**Background**

Joinery and metal-finishing shops spray lacquer and primer all day from a pressure pot. They need a hand-held paint spray gun that is fed with paint by hose and atomises it with low-pressure air. It must be light enough for a full shift.

**Goals**

- Spray water- and solvent-based paints whose makers call for a 1.5 mm nozzle, with air and paint at 2 bar. Shut off both at rest.
- Use at most 250 l/min of free air.
- Start the air before the paint, and stop it after.
- Let the painter set, without tools, the paint from nil to full, the spray from round to fan in at most four turns, and the fan upright or flat.
- Need at most 35 N from two fingers at full pull, at the middle of the trigger's finger area.
- Weigh at most 0.5 kg with the air connection, without hoses.
- Cost at most 45 euros to make, at 8,000 a year.

**Constraints**

- The paint hose has a G3/8 nut and a 60 degree cone. The air hose has a quick-coupling socket of nominal bore 7.2 mm. Users change couplings, so the gun's own air thread is G1/4. Pipe threads follow ISO 228.
- The gun fits a rack bay 185 mm long, 50 mm wide and 235 mm high, and hangs from an 8 mm rail.
- The trigger bears 80 N anywhere on its finger area. The air connection bears 100 N in any direction at its free end.
- The gun is flushed and wiped with thinner, not soaked. Halogenated solvents are not used.
- Wear at the paint seal is taken up without dismantling. Valve and needle seals are changed with ordinary spanners.
- Vapours are flammable, so the gun is earthed through the conductive air hose.
- The maker builds spray and compressed-air equipment, with machining, presswork, assembly and leak testing. It buys castings, mouldings, forgings, springs, seals, heat treatment and surface finishing.

---

**What the brief turns into**

Three loads matter. Pressure is small: 2 bar on a 3 mm needle is 0.2 × 7.1 = 1.4 N. The 80 N pull is larger, because the trigger is a lever. At the tip, 96.5 mm below the axle, it puts 80 × 96.5 / 30.8 = 251 N on whatever the trigger pushes, 30.8 mm below the axle. The 100 N on the air connection bends the fitting at the foot of the grip. Mass is the hardest target, so it weighs on every layout choice.

**One axis for air and paint**

The air valve could lie under the needle as a separate unit. That needs about 15 mm more body height behind the trigger. The gun would grow to about 225 of the 235 mm allowed, and 15 × 19 × 50 mm of aluminium is nearly 40 g before boring. I put both valves on one axis instead: the needle runs through a hollow valve stem.

This also gives the air its lead. The trigger pushes the stem, and only after 1.5 mm does the stem's tail meet a collar on the needle and draw it back by up to 3.5 mm. On release the needle seats first.

The fan valve lies above, in the barrel, with its knob to the rear. On the side of the body, the same bush and knob would stand about 29 mm from the middle plane. With 20.5 mm of cap ring on the other side, that uses up the 50 mm width.

**The air valve and the finger's 35 N**

The valve is a cartridge: a sleeve and an end cap in nickel-plated aluminium and a PTFE seat, held in by a guide screw. The stem's 90 degree cone closes on a 7 mm seat. The spring has 1 mm wire, 8.5 mm mean diameter and 9 coils, so its rate is 70,000 / (8 × 8.5³ × 9) = 1.6 N/mm. Compressed from 29.5 to 18.9 mm it gives 17 N, and 25 N after the 5 mm stroke. The stem's tail runs in a 5 mm bore, thinner than the seat, so air adds 0.2 × 0.785 × (7² − 5²) = 4 N toward shut.

The needle spring gives 18 N shut and 25 N at full pull. The sliding O-rings and the needle's packing drag by an estimated 8 N. At the middle of the finger area, 69 mm below the axle, the finger feels (25 + 25 + 4 + 8) × 30.8 / 69 = 28 N.

**Setting the paint**

The quantity screw is hollow and houses most of the needle spring. Its floor stops the collar's tail, so screwing it in shortens the lift to nothing. A solid screw behind the spring would add the pocket's 19.5 mm and bring the gun to the full 185 mm.

The needle is stainless steel. Its 60 degree cone closes in a matching seat in the stainless nozzle, behind the 1.5 mm orifice. A PTFE packing seals the needle, and a screw behind it wedges it into a cone, with 1 mm in hand for wear.

**Splitting 250 l/min in the head**

Air leaves by three sets of openings:

- the ring gap between the 2.5 mm nozzle tip and the 3.5 mm cap hole: 4.7 mm²
- four 1 mm horn jets: 3.1 mm²
- two 0.6 mm pilot holes: 0.6 mm²

That is 8.4 mm². At 3 bar absolute it would pass 12 × 3 × 8.4 = 300 l/min without losses; with them I estimate about 200. The tightest common passage, round the stem's neck in the valve seat, is 0.785 × (7² − 5.2²) = 17 mm², twice the outlets.

The fan spindle's cone shuts the horn air. It travels 2.5 mm on a 0.75 mm pitch, which is 3.3 turns; a 0.5 mm pitch would need five.

The nozzle screws into a brass holder that parts centre air from horn air. An aluminium holder would save about 20 g, but its thread and cone could gall under the stainless nozzle. The cap turns freely when its ring is slack. The ring is aluminium, nickel-plated so that it doesn't gall on the aluminium head.

**A body for 45 euros**

Milled from solid, the body needs a block of about 140 × 170 × 39 mm, or 2.5 kg, and most of it becomes swarf. A die casting is cheap in outline, but bores can open pores that join air to paint. I choose a drop forging in 6061-T6, machined afterwards. It asks for one parting plane, 3 degrees of draft, rounded edges and stock on the seats. No drilling is deeper than ten diameters.

The grip holds the 11.5 mm airway and, beside it, a blind 9 mm bore that removes about 15 g. A plug keeps paint out of it. The hook is forged on, with a mouth of nearly 10 mm for the 8 mm rail. The outside gets a PTFE coat, which wipes clean; the threads are masked.

**The other pieces at 8,000 a year**

- **Fittings, sleeve, stem and screws:** turned from round or hexagon bar, with reliefs behind the outside threads. The nozzle holder, valve stem, fan spindle and needle collar are brass. The cap ring, guide screw, packing screw, fan bush, valve sleeve, valve end cap and coupling plug are nickel-plated aluminium, to save weight.
- **Needle, nozzle and paint inlet:** stainless steel, which water-based paint doesn't rust. The needle is also ground.
- **Air cap:** forged in aluminium, then turned and drilled in a jig.
- **Knobs and air nipple:** anodised aluminium, to save weight. The nipple's threads and shoulders stay bare for earthing.
- **Trigger:** pressed from 1.5 mm steel sheet and chromed. It swings on a headed stainless axle.
- **Soft seals:** die-cut or turned in PTFE or polyethylene wherever paint or thinner reaches them.

Catalogue parts are nine NBR O-rings, all on the air side, and a DIN 906 plug for the grip.

**Order of assembly**

1. Screw the paint inlet, grip plug and nipple into the body, and the coupling plug onto the nipple.
2. Fit the holder gasket, holder, cap seal and nozzle.
3. Fit the packing and its screw from the side.
4. From behind, slide in the sleeve with its seat, the stem, spring and end cap; close with the guide screw.
5. Screw in the fan control, built beforehand.
6. Hang the trigger on its axle.
7. Slide in the needle with its collar, then its spring and the quantity screw.
8. Fit the air cap and ring, then test for leaks and spray.

**Check against the brief**

- **1.5 mm nozzle:** met. Water-based paint isn't cleared yet: it also wets the body's bare aluminium paint chamber and the brass holder. Corrosion there must be tested, and the chamber anodised or lined, or the holder nickel-plated, if it's attacked.
- **2 bar, shut at rest:** to be tested. The foam cap seal is the joint I trust least.
- **Air use:** about 200 l/min estimated, but 300 without losses; to be tested, and the horn jets made smaller if it passes 250.
- **Air before and after paint:** met, 1.5 mm of lead.
- **Settings without tools:** met. Paint goes from 0 to 3.5 mm of lift, the fan takes 3.3 turns, and the cap turns freely.
- **Finger force:** 28 N by calculation, and about 30 N with the thickest O-ring cords; to be tested.
- **Mass:** not yet shown: the gun weighs 0.493 kg by calculation, without coatings. With the seven nickel-plated pieces in brass, 112 g together, it would weigh 0.569 kg, 69 g too much. Aluminium saves 112 × (1 − 2.7 / 8.5) = 76 g. The holder, stem and fan spindle stay brass, as the price of sound seats and sliding faces. Only 7 g is in hand for the coatings and the forging's tolerance, and 0.1 mm more metal on 260 cm² uses it up. The body must be lightened before its dies are cut, and the first forged guns must be weighed. The plated threads and sliding faces, and the plug in its coupling, must be tested for wear and galling; the plating adds cost.
- **Cost:** not costed; every piece must be priced at 8,000 a year before release. The forging, bar-turned fittings, pressed trigger and standard O-rings serve it.
- **Connections:** met, with G3/8 and a 60 degree cone for paint, and G1/4 with a 7.2 mm plug for air.
- **Rack bay:** met, 165 × 41 × 210 mm with the paint fully open.
- **Rail:** met.
- **80 N on the trigger:** not yet shown. The trigger's two cheeks carry the axle's 251 − 80 = 171 N, and see 171 × 20.3 / 50 = 69 MPa where they leave the front web. The web bends most: beside its slot it takes about 125 N a side, 8.4 mm from the cheek's middle, which on a 10 mm width gives 125 × 8.4 / 3.75 = 280 MPa of the steel's 355. That width is a guess, and the slot raises the stress, so the web needs a full stress calculation, and thicker sheet if it yields. The stem's thin tail end sees 251 / 5.0 = 50 MPa, under half of the 124 at which even soft brass yields.
- **100 N on the air connection:** met by calculation. The nipple's relief sees 100 × 44.5 / 110 = 40 MPa, against 240 for 6061-T6, which leaves 200 for its tightening.
- **Thinner:** met for flushing and wiping. Soaking would attack the NBR rings, and halogenated solvents the aluminium.
- **Wear and seals:** met. There is 1 mm of take-up, and spanners of 12 and 16 mm open the packing and the valve.
- **Earthing:** metal contact runs through the bare threads; resistance to be tested.

design.py (build123d, millimetres) builds the pieces and their assembly, and ends with product, the parts list, where each made piece names the folder of its shop programs. Its other words: bodies: what moves as one, the first standing still; joins: how the copies of a body hold; joints: a tree, each at 0 in the pose drawn; after: joints that move first; holds_by: the pair that keeps a setting, or hand, or load; stops: copies that meet at the end of a range; followers: pushed along until they touch; springs: their two ends; order: each copy with the way it comes from, and how far; show: about six seconds of the product at work; stands: false if it is held, hung or bolted down; yearly: how many are made in a year; spec: the ratings, loads, sizes and flows of such a product. Part 1 of 2:

FILE: design.py
"""Pressure-fed paint spray gun. The needle lies on X, with x = 0 at the nozzle's tip; names in _X and _Z are places on the gun, or along a piece's own axis."""
from collections import namedtuple
from functools import cache
from math import acos, asin, atan, cos, degrees, hypot, radians, sin, tan

from build123d import *


# The hollow fittings have fine threads: those that are shorter than their diameter engage five turns or more, and are stronger than their necks.
Thread = namedtuple("Thread", "d pitch start end")  # along the piece's own axis
Gland = namedtuple("Gland", "d cord width stretch", defaults=[0])  # an O-ring's bore and cord, its groove's width, and how much the groove widens the bore
G14, G38, G_PITCH = 13.157, 16.662, 25.4 / 19  # ISO 228 pipe threads
BREAK, RELIEF, PLAY = 0.3, 2, 0.06  # edge chamfer, width of a thread relief, running clearance
LEAD_IN, RAMP = 0.7, 0.5 / tan(radians(30))  # the 30 degree cone by which an O-ring enters its bore: its gain in diameter

# Body forging. An outline runs clockwise: x, z, corner radius, width of the rounding on the edge that follows.
DRAFT = 3
BODY_W, STRAP_W, HOOK_W = 19, 16, 8.5
GRIP_ANGLE, FOOT_Z, BARREL_Z, BACK_X = 13, -115, 9, 133
GRIP_FRONT_X, GRIP_BACK_X, GRIP_ROUND = 106.5, 145.5, 8  # at the foot
LEAN = tan(radians(GRIP_ANGLE))
FRAME = [(20, BARREL_Z, 1, 5), (20, 21.5, 3, 4), (58, 27.5, 80, 4), (107, 29, 5, 2.5), (111.5, 10, 1.5, 4), (BACK_X, 10, 5, 2),
         (BACK_X, -11.5, 1, 1), (147, -13.5, 2, 6), (147, -18.5, 2, 4), (GRIP_BACK_X - 91 * LEAN, FOOT_Z + 91, 13, GRIP_ROUND),
         (GRIP_BACK_X, FOOT_Z, 4, 1.5), (GRIP_FRONT_X, FOOT_Z, 3, GRIP_ROUND), (GRIP_FRONT_X - 45 * LEAN, FOOT_Z + 45, 2, 1),
         (79.5, -74.5, 1.2, 7), (79.5, -71, 1.2, 1), (105.5, -61, 10, 1), (88.5, BARREL_Z, 6, 1)]
STRAP = [(81.5, 13, 1, 1), (104, 13, 1, 1), (112, -68, 1, 0.5), (83, -72.5, 0.6, 5), (83, -70, 0.6, 2), (96.5, -60.5, 5, 6)]
HOOK = [(45.5, 36, 1.6, 1), (45.5, 54, 5, 1.5), (68, 51, 30, 1.5), (80.5, 47, 3, 1.5), (94, 24, 1, 1), (62.5, 24, 1, 1), (62.5, 42, 4, 0.6),
        (49.5, 45.5, 3.5, 0.6), (49.5, 36, 1.6, 1)]
HEAD_X, HEAD_STOCK, HEAD_D, HEAD_BACK_X, HEAD_BACK_D = 10.9, 1.5, 39, 39.5, 22
GLAND_X, GLAND_D = 49.5, 14.5
INLET_X, INLET_Z, INLET_BOSS_D, INLET_TAPER = 31, -21, 19, 6
VALVE_X = 77.5  # front of the valve boss, behind the trigger
PIVOT_X, PIVOT_Z, PIVOT_BOSS_D = 77.5, 28.5, 18
RIB_PITCH, RIB_R, RIB_DEPTH = 4.5, 1.2, 0.6  # the grooves of the grip
FRONT_RIB_Z, FRONT_RIB_L = -106, (26, 26, 13, 13, 13)
BACK_RIB_Z, BACK_RIBS, BACK_RIB_L, SIDE_RIB_IN = -104, 14, 6.5, 9.5

# Body bores. None is deeper than ten diameters from where its drill can be held.
HEAD_THREAD = Thread(37, 1, HEAD_X, 17)  # its shoulder leaves the ring 1 mm to take up
HORN_ROOM_D, HORN_ROOM_X, CENTRE_ROOM_D, CENTRE_ROOM_X = 33, 14, 22, 17
HOLDER_PORT, GASKET_X, PAINT_D, PAINT_X, NEEDLE_WAY_D = Thread(12, 1, CENTRE_ROOM_X, 24.2), 25.7, 6, 32, 3.3
AIRWAY_D, HORN_WAY_Z, CENTRE_WAY_Z, CENTRE_WAY_ANGLE, CENTRE_WAY_L = 4, 14, 8.9, 10, 32
INLET_PORT, INLET_MOUTH_D, INLET_MOUTH_L, INLET_WAY_D = Thread(14, 1, 0, 11.5), 15, 1.5, 7
GLAND_PORT = Thread(12, 1, 0, 7)  # drilled and tapped from behind, through the valve's bores
GUIDE_FACE_X, GUIDE_FACE_D, GUIDE_PORT, GUIDE_CORE_D = 131, 20, Thread(16, 0.75, 0, 7), 15.3  # the crests clear the large O-rings
NOSE_BORE, NOSE_BORE_L, LAND_BORE, LAND_X = 12.5, 4.5, 14.5, 93
OUTLET_ROOM_D, INLET_ROOM_D, INLET_ROOM_X = 13.5, 15.5, (105.5, 116.5)  # these keep the O-rings off the cross holes
LINK_D, LINK_ANGLE, LINK_L = 5, 45, 21.5  # from the valve up to the barrel, drilled through the valve's open front
FAN_Z, FAN_FACE_X, FAN_FACE_D, FAN_PORT, FAN_WAY_D, FAN_WAY_X = 19, 107, 14.5, Thread(10, 1, 0, 9.5), 9, 45
AIR_X, AIR_Z, AIR_FACE_D, AIR_PORT, AIR_WAY = 134.3, -112.5, 22, Thread(G14, G_PITCH, 0, 14), (11.5, 106.5)  # the face runs out past the heel; way: diameter, depth
HOLLOW_X, HOLLOW_Z, HOLLOW_ANGLE = 118, -113, 11  # this bore lightens the grip; the blanking plug keeps paint out of it
HOLLOW_FACE_D, HOLLOW_PORT, HOLLOW_WAY = 12, Thread(10, 1, 0, 11), (9, 85)
AXLE_D, AXLE_PLAY = 5, 0.1

# Air cap, ring and seal
CAP_FACE_X, CAP_FACE_D, CAP_DOME, CAP_D, CAP_SHOULDER_X = 0.3, 12, ((1, 12.5), (3, 29), (5.5, 34)), 34, 8
CAP_FLANGE_D, CAP_RIM_D, CAP_BACK_X, CAP_HOLE_D, CAP_ROOM_D, CAP_ROOM_X = 35.6, 31.5, 9.5, 3.5, 18, 4
SEAT_X, SEAT_D = 7, 19  # the 90 degree cone between cap and holder
HORN_ROOT, HORN_TIP, HORN_R = (5.5, 6.3, 16.3, 8), (-9, 11.3, 15.3, 5.4), 1.2  # x, inner y, outer y, height
CAP_TURN = 10
HORN_BORE_D, HORN_BORE_Y, HORN_BORE_X = 3, 12.8, -5.8
JET_D, JET_X, JET_ANGLE, PILOT_D, PILOT_Y = 1, (-4.8, -2), 25, 0.6, 3.8
RING_X, RING_L, RING_D, RING_LIP_D, RING_THREAD = 6.5, 11.5, 39.6, 34.2, Thread(37, 1, 3.5, 11.5)
RING_RIBS, RING_RIB_D, RING_RIB_X, RING_GAP, RING_GAP_R = 16, 41, 3, 4.2, 1.5
SEAL_D, SEAL_BORE, SEAL_T, SEAL_GROOVE_D = 35.5, 27, 2, 27.7  # stretched into a groove of the holder, and squeezed by 30% when the cap is on its cone

# Nozzle, holder and inlet. A pilot centres the nozzle in the holder, and its 60 degree tail cone seals the paint.
NOZZLE_BORE, NOZZLE_TIP_D, NOZZLE_TIP_L = 1.5, 2.5, 1.7
NOZZLE_LAND, NOZZLE_SEAT_D, NOZZLE_WAY_D = 2, 3.4, 4.5  # a 60 degree seat behind the orifice matches the needle's cone
NOZZLE_HEX, NOZZLE_HEX_X, NOZZLE_PILOT_D, NOZZLE_PILOT_X, NOZZLE_PLAY = 10, (3.8, 6.7), 9.5, 8.5, 0.03
NOZZLE_THREAD, NOZZLE_TAIL_D, NOZZLE_END_D = Thread(9, 0.75, 10, 15), 7.9, 5.5
HOLDER_D, HOLDER_DISC, HOLDER_BACK_D, HOLDER_HUB_D, HOLDER_WAY_D = 28.5, (1.6, 5.5), 24, 13, 5
HOLDER_THREAD, NOZZLE_PORT, HOLDER_CONE_X = Thread(12, 1, 10.5, 16.6), Thread(9, 0.75, 2, 8.5), 9.7
HOLDER_HOLES, HOLDER_HOLE_D, HOLDER_HOLE_R, HOLDER_NOTCHES, HOLDER_NOTCH_D = 6, 2, 7.8, 12, 3  # a pin wrench drives it by the notches
GASKET_D, GASKET_T = 11, 3  # squeezed by 30% under the holder's spigot, it keeps the paint from the thread and the air
INLET_THREAD, INLET_NECK_D, INLET_L, INLET_CONE_D, INLET_BORE = Thread(G38, G_PITCH, 0, 10), 14.6, 14, 13, 9.5  # G3/8 with a 60 degree hose seat
INLET_SPIGOT, INLET_NOSE = Thread(14, 1, INLET_L + 3, INLET_L + 11), (12.6, 10)  # its nose seals on the cone at the foot of the port
INLET_KEY, INLET_KEY_X = 8.1, 12  # an 8 mm hexagon key in its bore sets it tighter than the hose's nut

# Needle and packing
NEEDLE_D, NEEDLE_TIP_D, NEEDLE_LIFT, AIR_LEAD = 3, 1.2, 3.5, 1.5  # the tapered tip fills the orifice and meters the paint
PACKING_D, PACKING_L, PACKING_BORE = 8.6, 5.9, NEEDLE_D + 0.03
GLAND_HEX, GLAND_L, GLAND_THREAD, GLAND_NOSE_D, GLAND_CUP_L = 12, 12.5, Thread(12, 1, 1.8, 7.5), 10.6, 2.7  # thread and the packing's cup
COLLAR_D, COLLAR_L, COLLAR_TAIL_D = 6.5, 2.5, 3.6  # its tail centres the spring, and takes the trigger's pull to the quantity screw
COLLAR_BORE, COLLAR_DEPTH, COLLAR_GRIP, PEG_L = 2, 8, 0.03, 6  # pressed on the needle's peg up to a shoulder, which sets the air's lead

# Air valve cartridge. Its end cap slips on, so it comes apart once the guide screw is out.
SMALL_GLAND, LARGE_GLAND = Gland(9.5, 1.8, 2.5), Gland(12, 1.6, 2.15)
STEM_GLAND, TAIL_GLAND, TAIL_GROOVE_D = Gland(5.3, 1, 1.5, 0.05), Gland(4.8, 1, 1.5), 6.6  # the sliding rings are greased, and squeezed by 18 and 16%
SLEEVE_L, SLEEVE_PLAY, SLEEVE_FLOAT, SLEEVE_GLANDS, SLEEVE_NECKS = 38.3, 0.1, 0.2, (1.2, 17), (11, 12.5)
SLEEVE_LANDS = (NOSE_BORE_L, LAND_X - VALVE_X, 20.5)
NOSE_D, LAND_D = NOSE_BORE - SLEEVE_PLAY, LAND_BORE - SLEEVE_PLAY  # the nose guides the stem and ends the trigger's pull
SLEEVE_WAY_D, SLEEVE_WAY_X = 8, 10.5
SLEEVE_BORE, SLEEVE_ROOM_D, SLEEVE_ROOM_X, SLEEVE_PORTS = 7, 10.2, 16.5, ((3, 12.5), (3.5, 23.5))  # ports: diameter, place
VALVE_SEAT_D, VALVE_SEAT_L, GRIP = 10, 3, 0.05  # spring and air both press the seat onto its shoulder
END_SKIRT, END_POCKET_X, END_GLANDS, END_ROOM_X, END_ROOM_D = 2.5, 4.5, (5.2, 5.5), 8, 7.5  # glands: outer, inner
STEM_X, STEM_L, STEM_D, STEM_BORE, STEM_NECK_D, STEM_NECK_X, STEM_GLAND_X = 69.5, 52, SLEEVE_BORE - PLAY, 3.4, 5.2, 12.5, 9.5
TAIL_BORE, TAIL_X = 5, 42.5  # the stem's tail is thinner than its seat, so the air helps to shut the valve
POPPET_D, POPPET_L, POPPET_RIM_D, POPPET_RIM_L = 8, 3, 9, 0.8
VALVE_SPRING = dict(wire=1, outer=9.5, active_coils=9, free_length=29.5)  # 17 N shut, 25 N at full pull

# Guide screw and quantity screw
GUIDE_THREAD, GUIDE_HEX, GUIDE_HEX_X, GUIDE_NECK_D, GUIDE_L = Thread(16, 0.75, 0, 5), 16, (6.5, 13.5), 14, 19.4  # the hexagon seats on the body
GUIDE_BORE = Thread(10, 1, 0, GUIDE_L)
KNOB_D, KNOB_L, KNOB_EDGE = 16.1, 6, 0.7  # both knobs are knurled, and drawn plain
SCREW_L, SCREW_THREAD, SCREW_IN, SCREW_BORE, SCREW_DEPTH = 21, Thread(10, 1, 0, 13), 8.5, 6.3, 19.5  # thread and spring pocket
NEEDLE_SPRING = dict(wire=0.9, outer=6, active_coils=22, free_length=38.4)  # 18 N shut, 25 N at full pull

# Fan control
BUSH_HEX, BUSH_L, FAN_KNOB_X, FAN_SHANK_D = 12, 18.5, 120.5, 5
BUSH_THREAD, BUSH_BORE, BUSH_PORT, FAN_GLAND = Thread(10, 1, 0, 6.5), 7, Thread(6, 0.75, 8, BUSH_L), Gland(5.5, 1, 1.5)
BUSH_GLAND, BUSH_RECESS_D = Gland(8.5, 1, RELIEF), 10.1  # an O-ring in the thread relief seals in the mouth of the port
FAN_LIFT, FAN_OPEN, FAN_TAIL_D, FAN_TAIL_L = 2.5, 2, 4, 4.5  # whole travel, and as it is set
FAN_CONE_D, FAN_TIP_D, FAN_CONE_L, FAN_ROD_D, FAN_PISTON_L, FAN_THREAD_L = 5.5, 2.5, 3, 3.5, 4, 7

# Trigger. Sections, from the top down: z, front x, width, corner radius.
SHEET, TRIGGER_W, CHEEK_W, WEB_TOP_Z = 1.5, 22.7, 11, 8.2
TRIGGER_X = STEM_X - SHEET
TRIGGER = [(-13, TRIGGER_X, TRIGGER_W, 4.5), (-24, TRIGGER_X + 0.5, 17, 7), (-54, TRIGGER_X, 17, 7), (-62, TRIGGER_X - 2.5, 17, 7), (-68, TRIGGER_X - 8.5, 17, 7)]
TRIGGER_BACK = [(81, -14), (79, -24), (77, -61), (68, -68)]
SLOT_W, SLOT_L, SLOT_Z, PIVOT_HOLE_D = 4.4, 11, -2, 5.2
AXLE_HEAD_D, AXLE_HEAD_L, AXLE_RIM, AXLE_L, DRIVE_W, DRIVE_DEPTH = 10.5, 3, 1.2, TRIGGER_W + 0.4, 1.2, 1.5
AXLE_MOUTH_D, AXLE_MOUTH_L = 3.2, 1.6
AXLE_PORT, AXLE_THREAD = Thread(3, 0.5, AXLE_L - AXLE_MOUTH_L, AXLE_L - 8), Thread(3, 0.5, 0.8, 6.5)

# Air connection: G1/4 double nipple, and a coupling plug of nominal bore 7.2
NIPPLE_HEX, NIPPLE_HEX_L, NIPPLE_ENDS, NIPPLE_BORE = 15, 10.5, (12, 9), 7.5  # threaded ends and bore
NIPPLE_THREADS = (Thread(G14, G_PITCH, -NIPPLE_ENDS[0], -RELIEF), Thread(G14, G_PITCH, NIPPLE_HEX_L + RELIEF, NIPPLE_HEX_L + NIPPLE_ENDS[1]))
NIPPLE_GLAND, NIPPLE_RECESS_D = Gland(11, 1.5, RELIEF, 0.2), 13.5  # an O-ring in each thread relief
PLUG_HEX, PLUG_HEX_L, PLUG_L, PLUG_BORE, PLUG_PORT = 18, 14, 34, 7.2, Thread(G14, G_PITCH, 0, 10)
PLUG_D, PLUG_GROOVE_D, PLUG_NOSE_D, PLUG_GROOVE, PLUG_NOSE_X = 12, 9.5, 10, (22.5, 26.5), 29
BLANK_D, BLANK_L, BLANK_KEY, BLANK_SOCKET, BLANK_PROUD = 10, 8, 5, 4, 1  # DIN 906 M10 x 1


def core(thread):
    """The tap drill."""
    return round(thread.d - thread.pitch, 1)


def floor(thread):
    """The foot of a blind thread's hole, 1.5 pitches past the thread."""
    return thread.end + 1.5 * thread.pitch * (1 if thread.end > thread.start else -1)


def seat_cone(d):
    """Where the cone between nozzle and holder has this diameter, from the holder's face."""
    return HOLDER_CONE_X + (core(NOZZLE_PORT) - d) * RAMP


# Places that follow from the sizes
POINT = tan(radians(31)) / 2  # length of a drill's point for each mm of its diameter
CAP_SEAT = [(SEAT_X - 0.5, SEAT_D - 1), (CAP_SHOULDER_X, SEAT_D + 2 * (CAP_SHOULDER_X - SEAT_X)), (CAP_SHOULDER_X, CAP_RIM_D), (CAP_BACK_X, CAP_RIM_D)]
SEAL_X = (CAP_BACK_X + HEAD_X - SEAL_T) / 2
NOZZLE_SEAT_X, NEEDLE_TAPER = (NOZZLE_LAND + (d - NOZZLE_BORE) * RAMP for d in (NOZZLE_SEAT_D, NEEDLE_D))
NOZZLE_WAY_X = NOZZLE_SEAT_X + (NOZZLE_WAY_D - NOZZLE_SEAT_D) * POINT
NEEDLE_TIP = [(0, NEEDLE_TIP_D), (NOZZLE_LAND - PLAY * RAMP, NOZZLE_BORE - PLAY), (NEEDLE_TAPER, NEEDLE_D)]
PACKING_X, PACKING_NOSE = GLAND_X - floor(GLAND_PORT) - (core(GLAND_PORT) - NEEDLE_WAY_D) * POINT, (PACKING_D - NEEDLE_WAY_D) * POINT
OUTLET_ROOM_X = VALVE_X + NOSE_BORE_L + (OUTLET_ROOM_D - NOSE_BORE) * RAMP
VALVE_SEAT_X, SLEEVE_STEP_X = VALVE_X + SLEEVE_ROOM_X, SLEEVE_ROOM_X + VALVE_SEAT_L
POPPET_X = VALVE_SEAT_X + VALVE_SEAT_L - (SLEEVE_BORE - STEM_NECK_D) / 2
END_X, GUIDE_X = VALVE_X + SLEEVE_L + SLEEVE_FLOAT - END_SKIRT, GUIDE_FACE_X - GUIDE_HEX_X[0]
END_L, COLLAR_X = GUIDE_X - END_X, STEM_X + STEM_L + AIR_LEAD
SCREW_X = GUIDE_X + GUIDE_L - SCREW_IN  # as it is set: fully open
NEEDLE_L, COLLAR_END = COLLAR_X + PEG_L, SCREW_X + SCREW_DEPTH - NEEDLE_LIFT - COLLAR_X
NEEDLE_PEG = [(COLLAR_X, NEEDLE_D), (COLLAR_X, COLLAR_BORE + COLLAR_GRIP), (NEEDLE_L - 1, COLLAR_BORE + COLLAR_GRIP), (NEEDLE_L, COLLAR_BORE - 0.1)]
VALVE_SPRING_X, NEEDLE_SPRING_X = (POPPET_X + POPPET_L, END_X + END_POCKET_X), (COLLAR_X + COLLAR_L, SCREW_X + SCREW_DEPTH)
BUSH_X = FAN_FACE_X - BUSH_THREAD.end - RELIEF
FAN_SEAT_X = FAN_WAY_X - (FAN_WAY_D - AIRWAY_D) * POINT  # the mouth of the horn way is the fan valve's seat
HORN_WAY_ANGLE, HORN_WAY_L = degrees(atan((FAN_Z - HORN_WAY_Z) / (FAN_SEAT_X - HORN_ROOM_X))), FAN_WAY_X - HORN_ROOM_X
SPINDLE_X = FAN_SEAT_X - FAN_CONE_L * (AIRWAY_D - FAN_TIP_D) / (FAN_CONE_D - FAN_TIP_D) + FAN_OPEN
SPINDLE_STOP = BUSH_X + BUSH_PORT.start - SPINDLE_X - FAN_LIFT + FAN_OPEN
SPINDLE_THREAD = Thread(BUSH_PORT.d, BUSH_PORT.pitch, SPINDLE_STOP + RELIEF, SPINDLE_STOP + RELIEF + FAN_THREAD_L)
SPINDLE_GLAND, SPINDLE_TAIL = SPINDLE_STOP - (FAN_PISTON_L + FAN_GLAND.width) / 2, FAN_KNOB_X - SPINDLE_X
STROKE, REACH = AIR_LEAD + NEEDLE_LIFT, PIVOT_X - STEM_X
LEVER, STOP_LEVER = (PIVOT_Z + ((d / 2 - BREAK) ** 2 - SLOT_W ** 2 / 4) ** 0.5 for d in (STEM_D, NOSE_D))  # the slot's edges bear on stem and sleeve
PULL = degrees(asin(REACH / hypot(LEVER, STROKE - REACH)) + atan((STROKE - REACH) / LEVER))
SNOUT_L = VALVE_X - STEM_X - STROKE - (STOP_LEVER - LEVER) * tan(radians(PULL))
WEB_TOP = (PIVOT_X - TRIGGER_X, PIVOT_Z - WEB_TOP_Z)
SLACK = degrees(acos((PIVOT_Z - BARREL_Z) / hypot(*WEB_TOP)) - atan(WEB_TOP[0] / WEB_TOP[1]))  # forward, until the web meets the barrel
FAN_SHUT = -360 * FAN_OPEN / BUSH_PORT.pitch
HEIGHT = -AIR_Z + (NIPPLE_HEX_L + PLUG_L) * cos(radians(GRIP_ANGLE)) + PLUG_NOSE_D / 2 * sin(radians(GRIP_ANGLE))


def mouth(x, z, angle=0):
    """The place of a bore in the middle plane: its X points into the hole, turned up from the gun's X by angle."""
    return Location((x, 0, z), (0, -angle, 0))


INLET_AT, GLAND_AT, GUIDE_AT, FAN_AT = mouth(INLET_X, INLET_Z, 90), mouth(GLAND_X, 0, 180), mouth(GUIDE_FACE_X, 0, 180), mouth(FAN_FACE_X, FAN_Z, 180)
AIR_AT, HOLLOW_AT, LINK_AT = mouth(AIR_X, AIR_Z, 90 + GRIP_ANGLE), mouth(HOLLOW_X, HOLLOW_Z, 90 + HOLLOW_ANGLE), mouth(VALVE_X + NOSE_BORE_L / 2, 0, LINK_ANGLE)
HORN_WAY_AT, CENTRE_WAY_AT = mouth(HORN_ROOM_X, HORN_WAY_Z, HORN_WAY_ANGLE), mouth(CENTRE_ROOM_X, CENTRE_WAY_Z, CENTRE_WAY_ANGLE)
AXLE_AT = Location((PIVOT_X, -AXLE_L / 2, PIVOT_Z), (0, 0, 90))


# Features of round pieces, about X

def turned(*points, at=Location(), mode=Mode.ADD):
    """Revolves a profile of (x, diameter)."""
    corners = [(points[0][0], 0), *((x, d / 2) for x, d in points), (points[-1][0], 0)]
    with BuildSketch() as profile:
        Polygon(*dict.fromkeys(corners), align=None)
    add(at * Solid.revolve(profile.face(), 360, Axis.X), mode=mode)

def shank(d, start, end, front=0, back=0):
    """A cylinder, with chamfers at its ends."""
    turned((start, d - 2 * front), (start + front, d), (end - back, d), (end, d - 2 * back))


def bore(d, start, end, at=Location()):
    turned((start, d), (end, d), at=at, mode=Mode.SUBTRACT)


def drilled(d, start, end, at=Location(), point=POINT):
    """A hole that ends in the drill's point."""
    turned((start, d), (end, d), (end + d * point * (1 if end > start else -1), 0), at=at, mode=Mode.SUBTRACT)

def tapped(thread, at=Location(), lead=0):
    """A blind thread in its drilled hole."""
    bore(thread.d, thread.start - lead, thread.end, at)
    drilled(core(thread), thread.start, floor(thread), at)


def threaded(thread, shoulder):
    """An outside thread with its chamfer, and the relief between it and the shoulder."""
    edge, root = 0.7 * thread.pitch, round(thread.d - 1.5 * thread.pitch, 1)
    shank(thread.d, thread.start, thread.end, *((edge, 0) if shoulder > thread.end else (0, edge)))
    shank(root, *((thread.end, shoulder) if shoulder > thread.end else (shoulder, thread.start)))


def hexagon(flats, start, end, cut=0.1):
    """Hexagon bar with its corners chamfered at 30 degrees; cut is the chamfer's depth as a share of the flats."""
    wide, edge = flats / cos(radians(30)) + 0.01 * flats, cut * flats * tan(radians(30))
    with BuildPart(mode=Mode.PRIVATE) as bar:
        with BuildSketch(Plane.YZ.offset(start)):
            RegularPolygon(flats / 2, 6, major_radius=False)
        extrude(amount=end - start)
        turned((start, wide - 2 * cut * flats), (start + edge, wide), (end - edge, wide), (end, wide - 2 * cut * flats), mode=Mode.INTERSECT)
    add(bar.part)


def gland(sizes, start):
    """The groove of an O-ring."""
    bore(sizes.d + 4 * sizes.cord, start, start + sizes.width)
    shank(sizes.d + sizes.stretch, start, start + sizes.width)


def lead_in(d, x, way=1, at=Location(), wide=None):
    """A cone that is wide at x, and narrows to the bore d."""
    wide = wide or d + LEAD_IN
    turned((x, wide), (x + way * (wide - d) * RAMP, d), at=at, mode=Mode.SUBTRACT)


def recess(d, at=Location()):
    """The mouth of a port, in which the O-ring of its fitting seals."""
    bore(d, 0, RELIEF, at)
    lead_in(d, 0, at=at)


# Body

def rounding(angle, width, inset):
    """A point on the quarter ellipse of a rounded edge: how far from the parting plane, and how far in from the outline."""
    y = width / 2 * sin(radians(angle)) / sin(radians(80))
    return y, inset * (1 - cos(radians(angle))) / (1 - cos(radians(80))) + y * tan(radians(DRAFT))


def slab(outline, width):
    """Half of a flat-sided form with drafted, rounded edges: a loft through its outline as it draws in."""
    points, sections = [Vector(x, z) for x, z, *_ in outline], []
    ways = [(b - a).normalized() for a, b in zip(points, points[1:] + points[:1])]
    for angle in range(0, 81, 20):
        insets = [rounding(angle, width, corner[3])[1] for corner in outline]
        turns = [ways[i - 1].cross(way).Z for i, way in enumerate(ways)]
        corners = [p + (ways[i - 1] * insets[i] - ways[i] * insets[i - 1]) / turns[i] for i, p in enumerate(points)]
        radii = [max(c[2] + min(insets[i - 1], insets[i]) * (1 if turns[i] > 0 else -1), 0.3) for i, c in enumerate(outline)]
        with BuildLine(mode=Mode.PRIVATE) as section:
            FilletPolyline(*corners, radius=radii, close=True)
        sections.append(Plane.XZ.offset(-rounding(angle, width, 0)[0]) * section.wire())
    return Solid.make_loft(sections)


def grip_groove(foot_x, z, length, way):
    """A groove that runs round the front (way 1) or the back (-1) of the grip and along its side."""
    x, lift = foot_x - (z - FOOT_Z) * LEAN, RIB_R - RIB_DEPTH
    arc = [(a, *rounding(a, BODY_W, GRIP_ROUND)) for a in range(-20, 81, 20)]
    points = [(x + way * (inset / cos(radians(GRIP_ANGLE)) - lift * cos(radians(a))), y + lift * sin(radians(a)), z) for a, y, inset in arc]
    path = Edge.make_spline(points)
    if length < GRIP_ROUND:
        path = Wire([path.trim(0, 0.8)])
    else:
        end = Vector(x + way * length, BODY_W / 2 + lift, z)
        run_out = end + (way * RIB_R, RIB_DEPTH + 0.2, 0)
        side = Vector(points[-1])
        steps = round((end - side).length / 1.5)
        path = Wire([Edge.make_spline([*points, *(side + (end - side) * k / steps for k in range(1, steps)), run_out])])
    return Solid.sweep(Face(Wire.make_circle(RIB_R, Plane(path @ 0, z_dir=path % 0))), path)


def drafted(x, z, angle):
    """Trims the end of a boss to the forging's draft. The end looks along the gun's X, turned up by angle."""
    split(bisect_by=Plane(mouth(x, z, angle) * Rot(0, 0, DRAFT) * Rot(0, 90, 0)), keep=Keep.BOTTOM)


@cache
def body_forging():
    with BuildPart() as head:
        turned((0, HEAD_D), (CENTRE_ROOM_X, HEAD_D), (HEAD_BACK_X, HEAD_BACK_D), (HEAD_BACK_X + 1, GLAND_D))
        drafted(HEAD_X - HEAD_STOCK - 1, 0, 180)
    with BuildPart() as gland_boss:
        with BuildSketch(Plane.YZ.offset(HEAD_BACK_X - 2)):
            with Locations((0, BARREL_Z / 2)):
                SlotCenterToCenter(BARREL_Z, GLAND_D + 2, rotation=90)
        extrude(amount=GLAND_X - HEAD_BACK_X + 3, taper=4)
        drafted(GLAND_X, 0, 0)
    with BuildPart() as inlet_boss:
        turned((-3, INLET_BOSS_D - 6 * tan(radians(INLET_TAPER))), (-INLET_Z - 2, INLET_BOSS_D - 2 * INLET_Z * tan(radians(INLET_TAPER))), at=INLET_AT)
        drafted(INLET_X, INLET_Z - HEAD_STOCK, -90)
    with BuildPart() as valve_boss:
        with BuildSketch(Plane.YZ.offset(VALVE_X - 1)):
            with Locations((0, BARREL_Z / 2)):
                SlotCenterToCenter(BARREL_Z, STRAP_W, rotation=90)
        extrude(amount=LAND_X + 4 - VALVE_X)
        drafted(VALVE_X, 0, 180)
    with BuildPart() as forging:
        add([slab(FRAME, BODY_W), slab(STRAP, STRAP_W), slab(HOOK, HOOK_W)])
        with BuildSketch(Plane.XZ):
            with Locations((PIVOT_X, PIVOT_Z)):
                Circle(PIVOT_BOSS_D / 2)
        extrude(amount=-BODY_W / 2, taper=15)
        add([head.part, gland_boss.part, inlet_boss.part, valve_boss.part])
        add([grip_groove(GRIP_FRONT_X, FRONT_RIB_Z + i * RIB_PITCH, length, 1) for i, length in enumerate(FRONT_RIB_L)], mode=Mode.SUBTRACT)
        add([grip_groove(GRIP_BACK_X, BACK_RIB_Z + i * RIB_PITCH, BACK_RIB_L, -1) for i in range(BACK_RIBS)], mode=Mode.SUBTRACT)
        side = mouth(GRIP_BACK_X - SIDE_RIB_IN - (FRONT_RIB_Z - FOOT_Z) * LEAN, FRONT_RIB_Z, 90 + GRIP_ANGLE) * Pos(0, BODY_W / 2 + RIB_R - RIB_DEPTH)
        turned((-1, 0), (0, 2 * RIB_R), (BACK_RIBS * RIB_PITCH, 2 * RIB_R), (BACK_RIBS * RIB_PITCH + 1, 0), at=side, mode=Mode.SUBTRACT)
        split(bisect_by=Plane.XZ, keep=Keep.BOTTOM)
        mirror(about=Plane.XZ)
    return forging.part


def make_body():
    with BuildPart() as body:
        Box(4 * BACK_X, 2 * HEAD_D, -3 * FOOT_Z)  # the machining is drawn in a block, which the forging then trims
        # head: the ring's thread, the two air rooms and the paint chamber
        bore(HEAD_D + 1, 0, HEAD_THREAD.end + RELIEF)
        threaded(HEAD_THREAD, HEAD_THREAD.end + RELIEF)
        bore(HORN_ROOM_D, 0, HORN_ROOM_X)
        bore(CENTRE_ROOM_D, 0, CENTRE_ROOM_X)
        bore(HOLDER_PORT.d, 0, HOLDER_PORT.end)
        bore(core(HOLDER_PORT), 0, GASKET_X)
        drilled(PAINT_D, 0, PAINT_X)
        bore(NEEDLE_WAY_D, PAINT_X, GLAND_X)
        bore(INLET_BOSS_D + 1, -3, 0, INLET_AT)
        bore(INLET_MOUTH_D, 0, INLET_MOUTH_L, INLET_AT)
        tapped(INLET_PORT, INLET_AT)
        drilled(INLET_WAY_D, 0, -INLET_Z - 1, INLET_AT)
        tapped(GLAND_PORT, GLAND_AT, lead=1)
        # air valve: each O-ring enters its bore by a cone, going in and coming out
        bore(GUIDE_FACE_D, -6, 0, GUIDE_AT)
        bore(GUIDE_PORT.d, 0, GUIDE_PORT.end, GUIDE_AT)
        bore(GUIDE_CORE_D, 0, floor(GUIDE_PORT), GUIDE_AT)
        lead_in(LAND_BORE, floor(GUIDE_PORT), 1, GUIDE_AT, GUIDE_CORE_D)
        bore(LAND_BORE, LAND_X, BACK_X)
        bore(INLET_ROOM_D, *INLET_ROOM_X)
        for x, way in zip(INLET_ROOM_X, (-1, 1)):
            lead_in(LAND_BORE, x, way, wide=INLET_ROOM_D)
        bore(OUTLET_ROOM_D, OUTLET_ROOM_X, BACK_X)
        lead_in(NOSE_BORE, OUTLET_ROOM_X, -1, wide=OUTLET_ROOM_D)
        bore(NOSE_BORE, VALVE_X - 2, BACK_X)
        drilled(LINK_D, 0, LINK_L, LINK_AT)
        # fan valve, and the airways to the head
        bore(FAN_FACE_D, -6, 0, FAN_AT)
        bore(FAN_PORT.d, 0, FAN_PORT.end, FAN_AT)
        recess(BUSH_RECESS_D, FAN_AT)
        drilled(FAN_WAY_D, 0, FAN_FACE_X - FAN_WAY_X, FAN_AT)
        drilled(AIRWAY_D, -1, HORN_WAY_L, HORN_WAY_AT)
        drilled(AIRWAY_D, -1, CENTRE_WAY_L, CENTRE_WAY_AT)
        # grip: air up to the valve, and the bore that lightens it
        for at, face, port, (d, depth) in ((AIR_AT, AIR_FACE_D, AIR_PORT, AIR_WAY), (HOLLOW_AT, HOLLOW_FACE_D, HOLLOW_PORT, HOLLOW_WAY)):
            bore(face, -6, 0, at)
            tapped(port, at)
            drilled(d, 0, depth, at)
        recess(NIPPLE_RECESS_D, AIR_AT)
        bore(AXLE_D, 0, AXLE_L, AXLE_AT)
        add(body_forging(), mode=Mode.INTERSECT)
    return body.part


# Head

def jets():
    """The horns' jets: X runs from the horn's bore out toward the spray."""
    return [Rot(turn, 0, 0) * Location((x, HORN_BORE_Y, 0), (0, 0, -90 - JET_ANGLE)) for turn in (0, 180) for x in JET_X]


def cap_horns():
    with BuildPart() as horns:
        for x, inner, outer, height in (HORN_ROOT, HORN_TIP):
            with BuildSketch(Plane.YZ.offset(x)):
                with Locations(((inner + outer) / 2, 0)):
                    RectangleRounded(outer - inner, height, HORN_R)
        loft()
        fillet(horns.edges().group_by(Axis.X)[0], 0.8)
        mirror(about=Plane.XZ)
    return horns.part


def make_air_cap():
    with BuildPart() as cap:
        turned((CAP_FACE_X, CAP_FACE_D), *CAP_DOME, (CAP_SHOULDER_X, CAP_D), (CAP_SHOULDER_X, CAP_FLANGE_D), (CAP_BACK_X, CAP_FLANGE_D))
        add(cap_horns())
        turned(*CAP_SEAT, mode=Mode.SUBTRACT)
        drilled(CAP_ROOM_D, CAP_BACK_X, CAP_ROOM_X, point=tan(radians(20)) / 2)
        bore(CAP_HOLE_D, 0, CAP_ROOM_X)
        for side in (-1, 1):
            drilled(HORN_BORE_D, CAP_BACK_X, HORN_BORE_X, Pos(0, side * HORN_BORE_Y))
            bore(PILOT_D, 0, CAP_ROOM_X, Pos(0, side * PILOT_Y))
        for jet in jets():
            bore(JET_D, 0, 6, jet)
    return cap.part


def make_cap_ring():
    with BuildPart() as ring:
        shank(RING_RIB_D, RING_RIB_X, RING_L, BREAK, BREAK)
        with BuildSketch(Plane.YZ):
            with PolarLocations(RING_D / 2 + RING_GAP_R + 0.02, RING_RIBS, 180 / RING_RIBS):
                SlotOverall(RING_GAP, 2 * RING_GAP_R, rotation=90)
        extrude(amount=RING_L, mode=Mode.SUBTRACT)
        shank(RING_D, 0, RING_L, front=0.8)
        turned((0, RING_LIP_D + 1.2), (0.6, RING_LIP_D), (RING_L, RING_LIP_D), mode=Mode.SUBTRACT)
        bore(RING_THREAD.d + 0.3, CAP_SHOULDER_X - RING_X, RING_THREAD.start)
        bore(RING_THREAD.d, RING_THREAD.start, RING_L)
    return ring.part


def washer(d, hole, length):
    with BuildPart() as ring:
        shank(d, 0, length)
        bore(hole, 0, length)
    return ring.part


def make_cap_seal():
    return washer(SEAL_D, SEAL_BORE, SEAL_T)


def make_holder_gasket():
    return washer(GASKET_D, HOLDER_WAY_D, GASKET_T)


def make_nozzle():
    cone, end = (SEAT_X + seat_cone(d) for d in (NOZZLE_TAIL_D, NOZZLE_END_D))
    with BuildPart() as nozzle:
        turned((0, NOZZLE_TIP_D), (NOZZLE_TIP_L, NOZZLE_TIP_D), (NOZZLE_HEX_X[0], NOZZLE_HEX - 1))
        hexagon(NOZZLE_HEX, *NOZZLE_HEX_X, cut=0.07)
        shank(NOZZLE_PILOT_D - NOZZLE_PLAY, NOZZLE_HEX_X[1], NOZZLE_PILOT_X, back=BREAK)
        threaded(NOZZLE_THREAD, NOZZLE_PILOT_X)
        turned((NOZZLE_THREAD.end, NOZZLE_TAIL_D), (cone, NOZZLE_TAIL_D), (end, NOZZLE_END_D))
        drilled(NOZZLE_WAY_D, end, NOZZLE_WAY_X)
        turned((0, NOZZLE_BORE), (NOZZLE_LAND, NOZZLE_BORE), (NOZZLE_SEAT_X, NOZZLE_SEAT_D), mode=Mode.SUBTRACT)
    return nozzle.part


def make_nozzle_holder():
    (front, back), face, hub = HOLDER_DISC, HORN_ROOM_X - SEAT_X, HOLDER_THREAD.start - RELIEF
    with BuildPart() as holder:
        turned((0, SEAT_D), (front, SEAT_D + 2 * front))
        shank(HOLDER_D, front, back, BREAK, BREAK)
        gland(Gland(SEAL_GROOVE_D, 1, SEAL_T), SEAL_X - SEAT_X)
        shank(HOLDER_BACK_D, back, face)
        shank(HOLDER_HUB_D, face, hub)
        threaded(HOLDER_THREAD, hub)
        bore(NOZZLE_PILOT_D, 0, NOZZLE_PORT.start)
        bore(NOZZLE_PORT.d, NOZZLE_PORT.start, NOZZLE_PORT.end)
        turned((0, core(NOZZLE_PORT)), (HOLDER_CONE_X, core(NOZZLE_PORT)), (seat_cone(HOLDER_WAY_D), HOLDER_WAY_D), (HOLDER_THREAD.end, HOLDER_WAY_D), mode=Mode.SUBTRACT)
        with BuildSketch(Plane.YZ):
            with PolarLocations(HOLDER_HOLE_R, HOLDER_HOLES, 180 / HOLDER_HOLES):
                Circle(HOLDER_HOLE_D / 2)
            with PolarLocations(HOLDER_D / 2, HOLDER_NOTCHES, 180 / HOLDER_NOTCHES):
                Circle(HOLDER_NOTCH_D / 2)
        extrude(amount=face, mode=Mode.SUBTRACT)
    return holder.part


def make_paint_inlet():
    neck, nose = INLET_SPIGOT.start - RELIEF, [(INLET_L + floor(INLET_PORT) + (core(INLET_PORT) - d) * POINT, d) for d in INLET_NOSE]
    with BuildPart() as inlet:
        shank(G38, 0, INLET_THREAD.end, 1, (G38 - INLET_NECK_D) / 2)
        shank(INLET_NECK_D, INLET_THREAD.end, neck)
        threaded(INLET_SPIGOT, neck)
        turned((INLET_SPIGOT.end, INLET_NOSE[0]), *nose)
        turned((0, INLET_CONE_D), ((INLET_CONE_D - INLET_BORE) * cos(radians(30)), INLET_BORE), mode=Mode.SUBTRACT)
        drilled(INLET_BORE, 0, INLET_KEY_X)
        with BuildSketch(Plane.YZ):
            RegularPolygon(INLET_KEY / 2, 6, major_radius=False)
        extrude(amount=nose[-1][0], mode=Mode.SUBTRACT)
    return inlet.part


# Needle

def make_needle():
    with BuildPart() as needle:
        turned(*NEEDLE_TIP, *NEEDLE_PEG)
    return needle.part


def make_needle_collar():
    with BuildPart() as collar:
        shank(COLLAR_D, 0, COLLAR_L)
        shank(COLLAR_TAIL_D, COLLAR_L, COLLAR_END, back=BREAK)
        drilled(COLLAR_BORE, 0, COLLAR_DEPTH)
    return collar.part

def make_packing():
    with BuildPart() as packing:
        turned((0, NEEDLE_WAY_D), (PACKING_NOSE, PACKING_D), (PACKING_L, PACKING_D))
        bore(PACKING_BORE, 0, PACKING_L)
    return packing.part


def make_packing_screw():
    with BuildPart() as screw:
        shank(GLAND_NOSE_D, 0, GLAND_THREAD.start)
        threaded(GLAND_THREAD, GLAND_THREAD.end + RELIEF)
        hexagon(GLAND_HEX, GLAND_THREAD.end + RELIEF, GLAND_L)
        bore(PACKING_D, 0, GLAND_CUP_L)
        bore(NEEDLE_WAY_D, 0, GLAND_L)
    return screw.part


def make_guide_screw():
    with BuildPart() as guide:
        threaded(GUIDE_THREAD, GUIDE_HEX_X[0])
        hexagon(GUIDE_HEX, *GUIDE_HEX_X, cut=0.03)
        shank(GUIDE_NECK_D, GUIDE_HEX_X[1], GUIDE_L, back=BREAK)
        bore(GUIDE_BORE.d, 0, GUIDE_L)
    return guide.part


def make_quantity_screw():
    with BuildPart() as screw:
        threaded(SCREW_THREAD, SCREW_L - KNOB_L)
        shank(KNOB_D, SCREW_L - KNOB_L, SCREW_L, KNOB_EDGE, KNOB_EDGE)
        bore(SCREW_BORE, 0, SCREW_DEPTH)
    return screw.part


def spring(sizes, ends):
    with BuildPart() as coil:
        with BuildSketch():
            Circle(sizes["outer"] / 2)
            Circle(sizes["outer"] / 2 - sizes["wire"], mode=Mode.SUBTRACT)
        extrude(amount=ends[1] - ends[0])
    return coil.part


def make_needle_spring():
    return spring(NEEDLE_SPRING, NEEDLE_SPRING_X)


# Air valve

def make_valve_spring():
    return spring(VALVE_SPRING, VALVE_SPRING_X)


def sleeve_ports():
    return [(d, Rot(45 + 90 * i, 0, 0) * mouth(x, 0, 90)) for d, x in SLEEVE_PORTS for i in range(4)]


def make_valve_sleeve():
    nose, land, tail = SLEEVE_LANDS
    with BuildPart() as sleeve:
        shank(NOSE_D, -SNOUT_L, nose, front=BREAK)
        shank(SLEEVE_NECKS[0], nose, land)
        shank(LAND_D, land, tail)
        shank(SLEEVE_NECKS[1] - PLAY, tail, SLEEVE_L, back=BREAK)
        gland(SMALL_GLAND, SLEEVE_GLANDS[0])
        gland(LARGE_GLAND, SLEEVE_GLANDS[1])
        bore(SLEEVE_BORE, -SNOUT_L, SLEEVE_L)
        bore(SLEEVE_WAY_D, SLEEVE_WAY_X, SLEEVE_L)
        lead_in(SLEEVE_BORE, SLEEVE_WAY_X, -1, wide=SLEEVE_WAY_D)
        turned((SLEEVE_ROOM_X, VALVE_SEAT_D), (SLEEVE_STEP_X, VALVE_SEAT_D), (SLEEVE_STEP_X + 0.5, SLEEVE_ROOM_D), (SLEEVE_L, SLEEVE_ROOM_D), mode=Mode.SUBTRACT)
        for d, at in sleeve_ports():
            bore(d, 0, LAND_D, at)
    return sleeve.part


def make_valve_seat():
    return washer(VALVE_SEAT_D + GRIP, SLEEVE_BORE, VALVE_SEAT_L)


def make_valve_end_cap():
    with BuildPart() as cap:
        shank(LAND_D, 0, END_L, back=BREAK)
        gland(LARGE_GLAND, END_GLANDS[0])
        bore(SLEEVE_NECKS[1], 0, END_SKIRT)
        bore(SLEEVE_ROOM_D, 0, END_POCKET_X)
        bore(TAIL_BORE, 0, END_L)
        bore(TAIL_GROOVE_D, END_GLANDS[1], END_GLANDS[1] + TAIL_GLAND.width)
        bore(END_ROOM_D, END_ROOM_X, END_L)
    return cap.part


def make_valve_stem():
    cone, tail = POPPET_X - STEM_X, TAIL_BORE - PLAY
    with BuildPart() as stem:
        shank(STEM_D, 0, STEM_NECK_X, front=BREAK)
        shank(STEM_NECK_D, STEM_NECK_X, cone)
        turned((cone, STEM_NECK_D), (cone + (POPPET_D - STEM_NECK_D) / 2, POPPET_D), (cone + POPPET_L, POPPET_D))
        shank(POPPET_RIM_D, cone + POPPET_L - POPPET_RIM_L, cone + POPPET_L)
        shank(STEM_D, cone + POPPET_L, TAIL_X, back=BREAK)
        turned((TAIL_X, tail), (STEM_L - LEAD_IN * RAMP, tail), (STEM_L, tail - LEAD_IN))
        gland(STEM_GLAND, STEM_GLAND_X)
        bore(STEM_BORE, 0, STEM_L)
    return stem.part


# Fan control

def make_fan_bush():
    with BuildPart() as bush:
        threaded(BUSH_THREAD, BUSH_THREAD.end + RELIEF)
        hexagon(BUSH_HEX, BUSH_THREAD.end + RELIEF, BUSH_L, cut=0.05)
        bore(BUSH_BORE, 0, BUSH_PORT.start)
        lead_in(BUSH_BORE, 0)
        bore(BUSH_PORT.d, BUSH_PORT.start, BUSH_L)
    return bush.part


def make_fan_spindle():
    with BuildPart() as spindle:
        turned((0, FAN_TIP_D), (FAN_CONE_L, FAN_CONE_D), (FAN_CONE_L + 1, FAN_CONE_D), (FAN_CONE_L + 4, FAN_ROD_D), (SPINDLE_STOP, FAN_ROD_D))
        shank(BUSH_BORE - PLAY, SPINDLE_STOP - FAN_PISTON_L, SPINDLE_STOP)
        threaded(SPINDLE_THREAD, SPINDLE_STOP)
        shank(FAN_SHANK_D, SPINDLE_THREAD.end, SPINDLE_TAIL)
        shank(FAN_TAIL_D + GRIP, SPINDLE_TAIL, SPINDLE_TAIL + FAN_TAIL_L - 0.5, back=BREAK)  # knurled, and drawn plain
        gland(FAN_GLAND, SPINDLE_GLAND)
    return spindle.part


def make_fan_knob():
    with BuildPart() as knob:
        shank(KNOB_D, 0, KNOB_L, KNOB_EDGE, KNOB_EDGE)
        bore(FAN_TAIL_D, 0, FAN_TAIL_L)
    return knob.part


# Trigger

def trigger_form(inset):
    """The solid whose front and sides are the trigger's outside (inset 0) or inside (inset SHEET)."""
    def section(z, x, width, radius, slope=0):
        front = x + inset * (1 + slope ** 2) ** 0.5
        with BuildSketch(Plane.XY.offset(z)) as sketch:
            with Locations((front, 0)):
                Rectangle(PIVOT_X + 20 - front, width - 2 * inset, align=(Align.MIN, Align.CENTER))
            fillet(sketch.vertices().group_by(Axis.X)[0], radius - inset)
        return sketch.sketch

    web, neck, blade, bend, tip = TRIGGER
    slope = (bend[1] - tip[1]) / (bend[0] - tip[0])
    with BuildPart() as form:
        loft([section(PIVOT_Z + CHEEK_W, *web[1:]), section(*web), section(*neck), section(*blade)], ruled=True)
        loft([section(*blade), section(*bend, slope / 1.5), section(*tip, slope * 1.2)])
    return form.part


def make_trigger():
    with BuildPart() as trigger:
        add(trigger_form(0))
        add(trigger_form(SHEET), mode=Mode.SUBTRACT)
        front, back, tip = PIVOT_X - CHEEK_W / 2, PIVOT_X + CHEEK_W / 2, TRIGGER[-1]
        with BuildSketch(Plane.XZ):
            with BuildLine():
                Polyline((front, PIVOT_Z), (front, WEB_TOP_Z), (tip[1] + 0.8, WEB_TOP_Z), (tip[1] + 0.8, tip[0]), TRIGGER_BACK[-1])
                FilletPolyline(*TRIGGER_BACK[::-1], (back, PIVOT_Z), radius=12)
                RadiusArc((front, PIVOT_Z), (back, PIVOT_Z), CHEEK_W / 2)
            make_face()
        extrude(amount=TRIGGER_W, both=True, mode=Mode.INTERSECT)
        with BuildSketch(Plane.YZ.offset(TRIGGER_X)):
            with Locations((0, SLOT_Z)):
                SlotOverall(SLOT_L, SLOT_W, rotation=90)
        extrude(amount=SHEET, mode=Mode.SUBTRACT)
        bore(PIVOT_HOLE_D, 0, AXLE_L, AXLE_AT)
    return trigger.part


def slotted_head():
    """A domed head in front of x = 0."""
    with BuildPart() as head:
        with BuildSketch():
            with BuildLine():
                Polyline((-AXLE_HEAD_L, 0), (0, 0), (0, AXLE_HEAD_D / 2), (-AXLE_RIM, AXLE_HEAD_D / 2))
                TangentArc((-AXLE_HEAD_L, 0), (-AXLE_RIM, AXLE_HEAD_D / 2), tangent=(0, 1))
            make_face()
        revolve(axis=Axis.X)
        with Locations((-AXLE_HEAD_L, 0, 0)):
            Box(2 * DRIVE_DEPTH, AXLE_HEAD_D, DRIVE_W, mode=Mode.SUBTRACT)
    return head.part


def make_axle():
    with BuildPart() as axle:
        add(slotted_head())
        shank(AXLE_D - AXLE_PLAY, 0, AXLE_L)
        tapped(AXLE_PORT)
        drilled(AXLE_MOUTH_D, AXLE_L, AXLE_L - AXLE_MOUTH_L)
    return axle.part


def make_axle_screw():
    with BuildPart() as screw:
        add(slotted_head())
        shank(AXLE_THREAD.d - 0.65 * AXLE_THREAD.pitch, 0, AXLE_THREAD.start)
        shank(AXLE_THREAD.d, AXLE_THREAD.start, AXLE_THREAD.end)
    return screw.part


# Air connection

def make_nipple():
    with BuildPart() as nipple:
        hexagon(NIPPLE_HEX, 0, NIPPLE_HEX_L, cut=0.05)
        threaded(NIPPLE_THREADS[0], 0)
        threaded(NIPPLE_THREADS[1], NIPPLE_HEX_L)
        bore(NIPPLE_BORE, NIPPLE_THREADS[0].start, NIPPLE_THREADS[1].end)
    return nipple.part


def make_coupling_plug():
    (start, end), flank = PLUG_GROOVE, (PLUG_D - PLUG_GROOVE_D) / 2
    with BuildPart() as plug:
        hexagon(PLUG_HEX, 0, PLUG_HEX_L)
        turned((PLUG_HEX_L, PLUG_D), (start - 0.2, PLUG_D), (start + flank - 0.2, PLUG_GROOVE_D), (end - flank + 0.2, PLUG_GROOVE_D), (end + 0.2, PLUG_D),
               (PLUG_NOSE_X - 1, PLUG_D), (PLUG_NOSE_X, PLUG_NOSE_D))
        shank(PLUG_NOSE_D, PLUG_NOSE_X, PLUG_L, back=0.6)
        tapped(PLUG_PORT)
        recess(NIPPLE_RECESS_D)
        bore(PLUG_BORE, 0, PLUG_L)
    return plug.part


# Bought parts

def make_blanking_plug():
    with BuildPart() as plug:
        with Locations((0, 0, -BLANK_L / 2)):  # the thread tapers 1:16
            Cone(BLANK_D / 2 - BLANK_L / 64, BLANK_D / 2 + BLANK_L / 64, BLANK_L)
        chamfer(plug.edges().group_by(Axis.Z)[0] + plug.edges().group_by(Axis.Z)[-1], 0.6 * HOLLOW_PORT.pitch)
        with BuildSketch():
            RegularPolygon(BLANK_KEY / 2, 6, major_radius=False)
        extrude(amount=-BLANK_SOCKET, mode=Mode.SUBTRACT)
    return plug.part


def make_o_ring(sizes):
    with BuildPart() as ring:
        Torus((sizes.d + sizes.stretch + sizes.cord) / 2, sizes.cord / 2)
    return ring.part


GUN = Pos(0, 0, HEIGHT)


def on_axis(x, z=0):
    return GUN * Pos(x, 0, z)


def in_gland(sizes, x, z=0):
    return on_axis(x + sizes.width / 2, z) * Rot(0, 90, 0)


if __name__ == "__main__":
    large_ring, nipple_ring = map(make_o_ring, (LARGE_GLAND, NIPPLE_GLAND))
    outward = Rot(0, 180, 0)
    assembly = Compound(children=[
        GUN * make_body(),  # Body-1
        GUN * Rot(CAP_TURN, 0, 0) * make_air_cap(),  # Air cap-1
        on_axis(RING_X) * make_cap_ring(),  # Cap ring-1
        on_axis(SEAL_X) * make_cap_seal(),  # Cap seal-1
        GUN * make_nozzle(),  # Nozzle-1
        on_axis(SEAT_X) * make_nozzle_holder(),  # Nozzle holder-1
        on_axis((SEAT_X + HOLDER_THREAD.end + GASKET_X - GASKET_T) / 2) * make_holder_gasket(),  # Holder gasket-1
        GUN * INLET_AT * Pos(-INLET_L, 0, 0) * make_paint_inlet(),  # Paint inlet-1
        GUN * make_needle(),  # Needle-1
        on_axis(COLLAR_X) * make_needle_collar(),  # Needle collar-1
        on_axis(PACKING_X) * make_packing(),  # Packing-1
        on_axis(PACKING_X + PACKING_L - GLAND_CUP_L) * make_packing_screw(),  # Packing screw-1
        on_axis(VALVE_X) * make_valve_sleeve(),  # Valve sleeve-1
        on_axis(VALVE_SEAT_X) * make_valve_seat(),  # Valve seat-1
        on_axis(END_X) * make_valve_end_cap(),  # Valve end cap-1
        on_axis(STEM_X) * make_valve_stem(),  # Valve stem-1
        on_axis(VALVE_SPRING_X[0]) * Rot(0, 90, 0) * make_valve_spring(),  # Valve spring-1
        on_axis(NEEDLE_SPRING_X[0]) * Rot(0, 90, 0) * make_needle_spring(),  # Needle spring-1
        on_axis(GUIDE_X) * make_guide_screw(),  # Guide screw-1
        on_axis(SCREW_X) * make_quantity_screw(),  # Quantity screw-1
        on_axis(BUSH_X, FAN_Z) * make_fan_bush(),  # Fan bush-1
        on_axis(SPINDLE_X, FAN_Z) * make_fan_spindle(),  # Fan spindle-1
        on_axis(FAN_KNOB_X, FAN_Z) * make_fan_knob(),  # Fan knob-1
        GUN * make_trigger(),  # Trigger-1
        GUN * AXLE_AT * make_axle(),  # Axle-1
        GUN * AXLE_AT * Pos(AXLE_L, 0, 0) * outward * make_axle_screw(),  # Axle screw-1
        GUN * AIR_AT * outward * make_nipple(),  # Nipple-1
        GUN * AIR_AT * outward * Pos(NIPPLE_HEX_L, 0, 0) * make_coupling_plug(),  # Coupling plug-1
        GUN * HOLLOW_AT * Pos(-BLANK_PROUD, 0, 0) * Rot(0, -90, 0) * make_blanking_plug(),  # Blanking plug-1
        in_gland(SMALL_GLAND, VALVE_X + SLEEVE_GLANDS[0]) * make_o_ring(SMALL_GLAND),  # Small O-ring-1
        *[in_gland(LARGE_GLAND, x) * large_ring for x in (VALVE_X + SLEEVE_GLANDS[1], END_X + END_GLANDS[0])],  # Large O-ring
        in_gland(STEM_GLAND, STEM_X + STEM_GLAND_X) * make_o_ring(STEM_GLAND),  # Stem O-ring-1
        in_gland(TAIL_GLAND, END_X + END_GLANDS[1]) * make_o_ring(TAIL_GLAND),  # Tail O-ring-1
        in_gland(FAN_GLAND, SPINDLE_X + SPINDLE_GLAND, FAN_Z) * make_o_ring(FAN_GLAND),  # Fan O-ring-1
        in_gland(BUSH_GLAND, FAN_FACE_X - RELIEF, FAN_Z) * make_o_ring(BUSH_GLAND),  # Bush O-ring-1
        *[GUN * AIR_AT * Pos(x, 0, 0) * Rot(0, 90, 0) * nipple_ring for x in (RELIEF / 2, -NIPPLE_HEX_L - RELIEF / 2)],  # Nipple O-ring
    ])
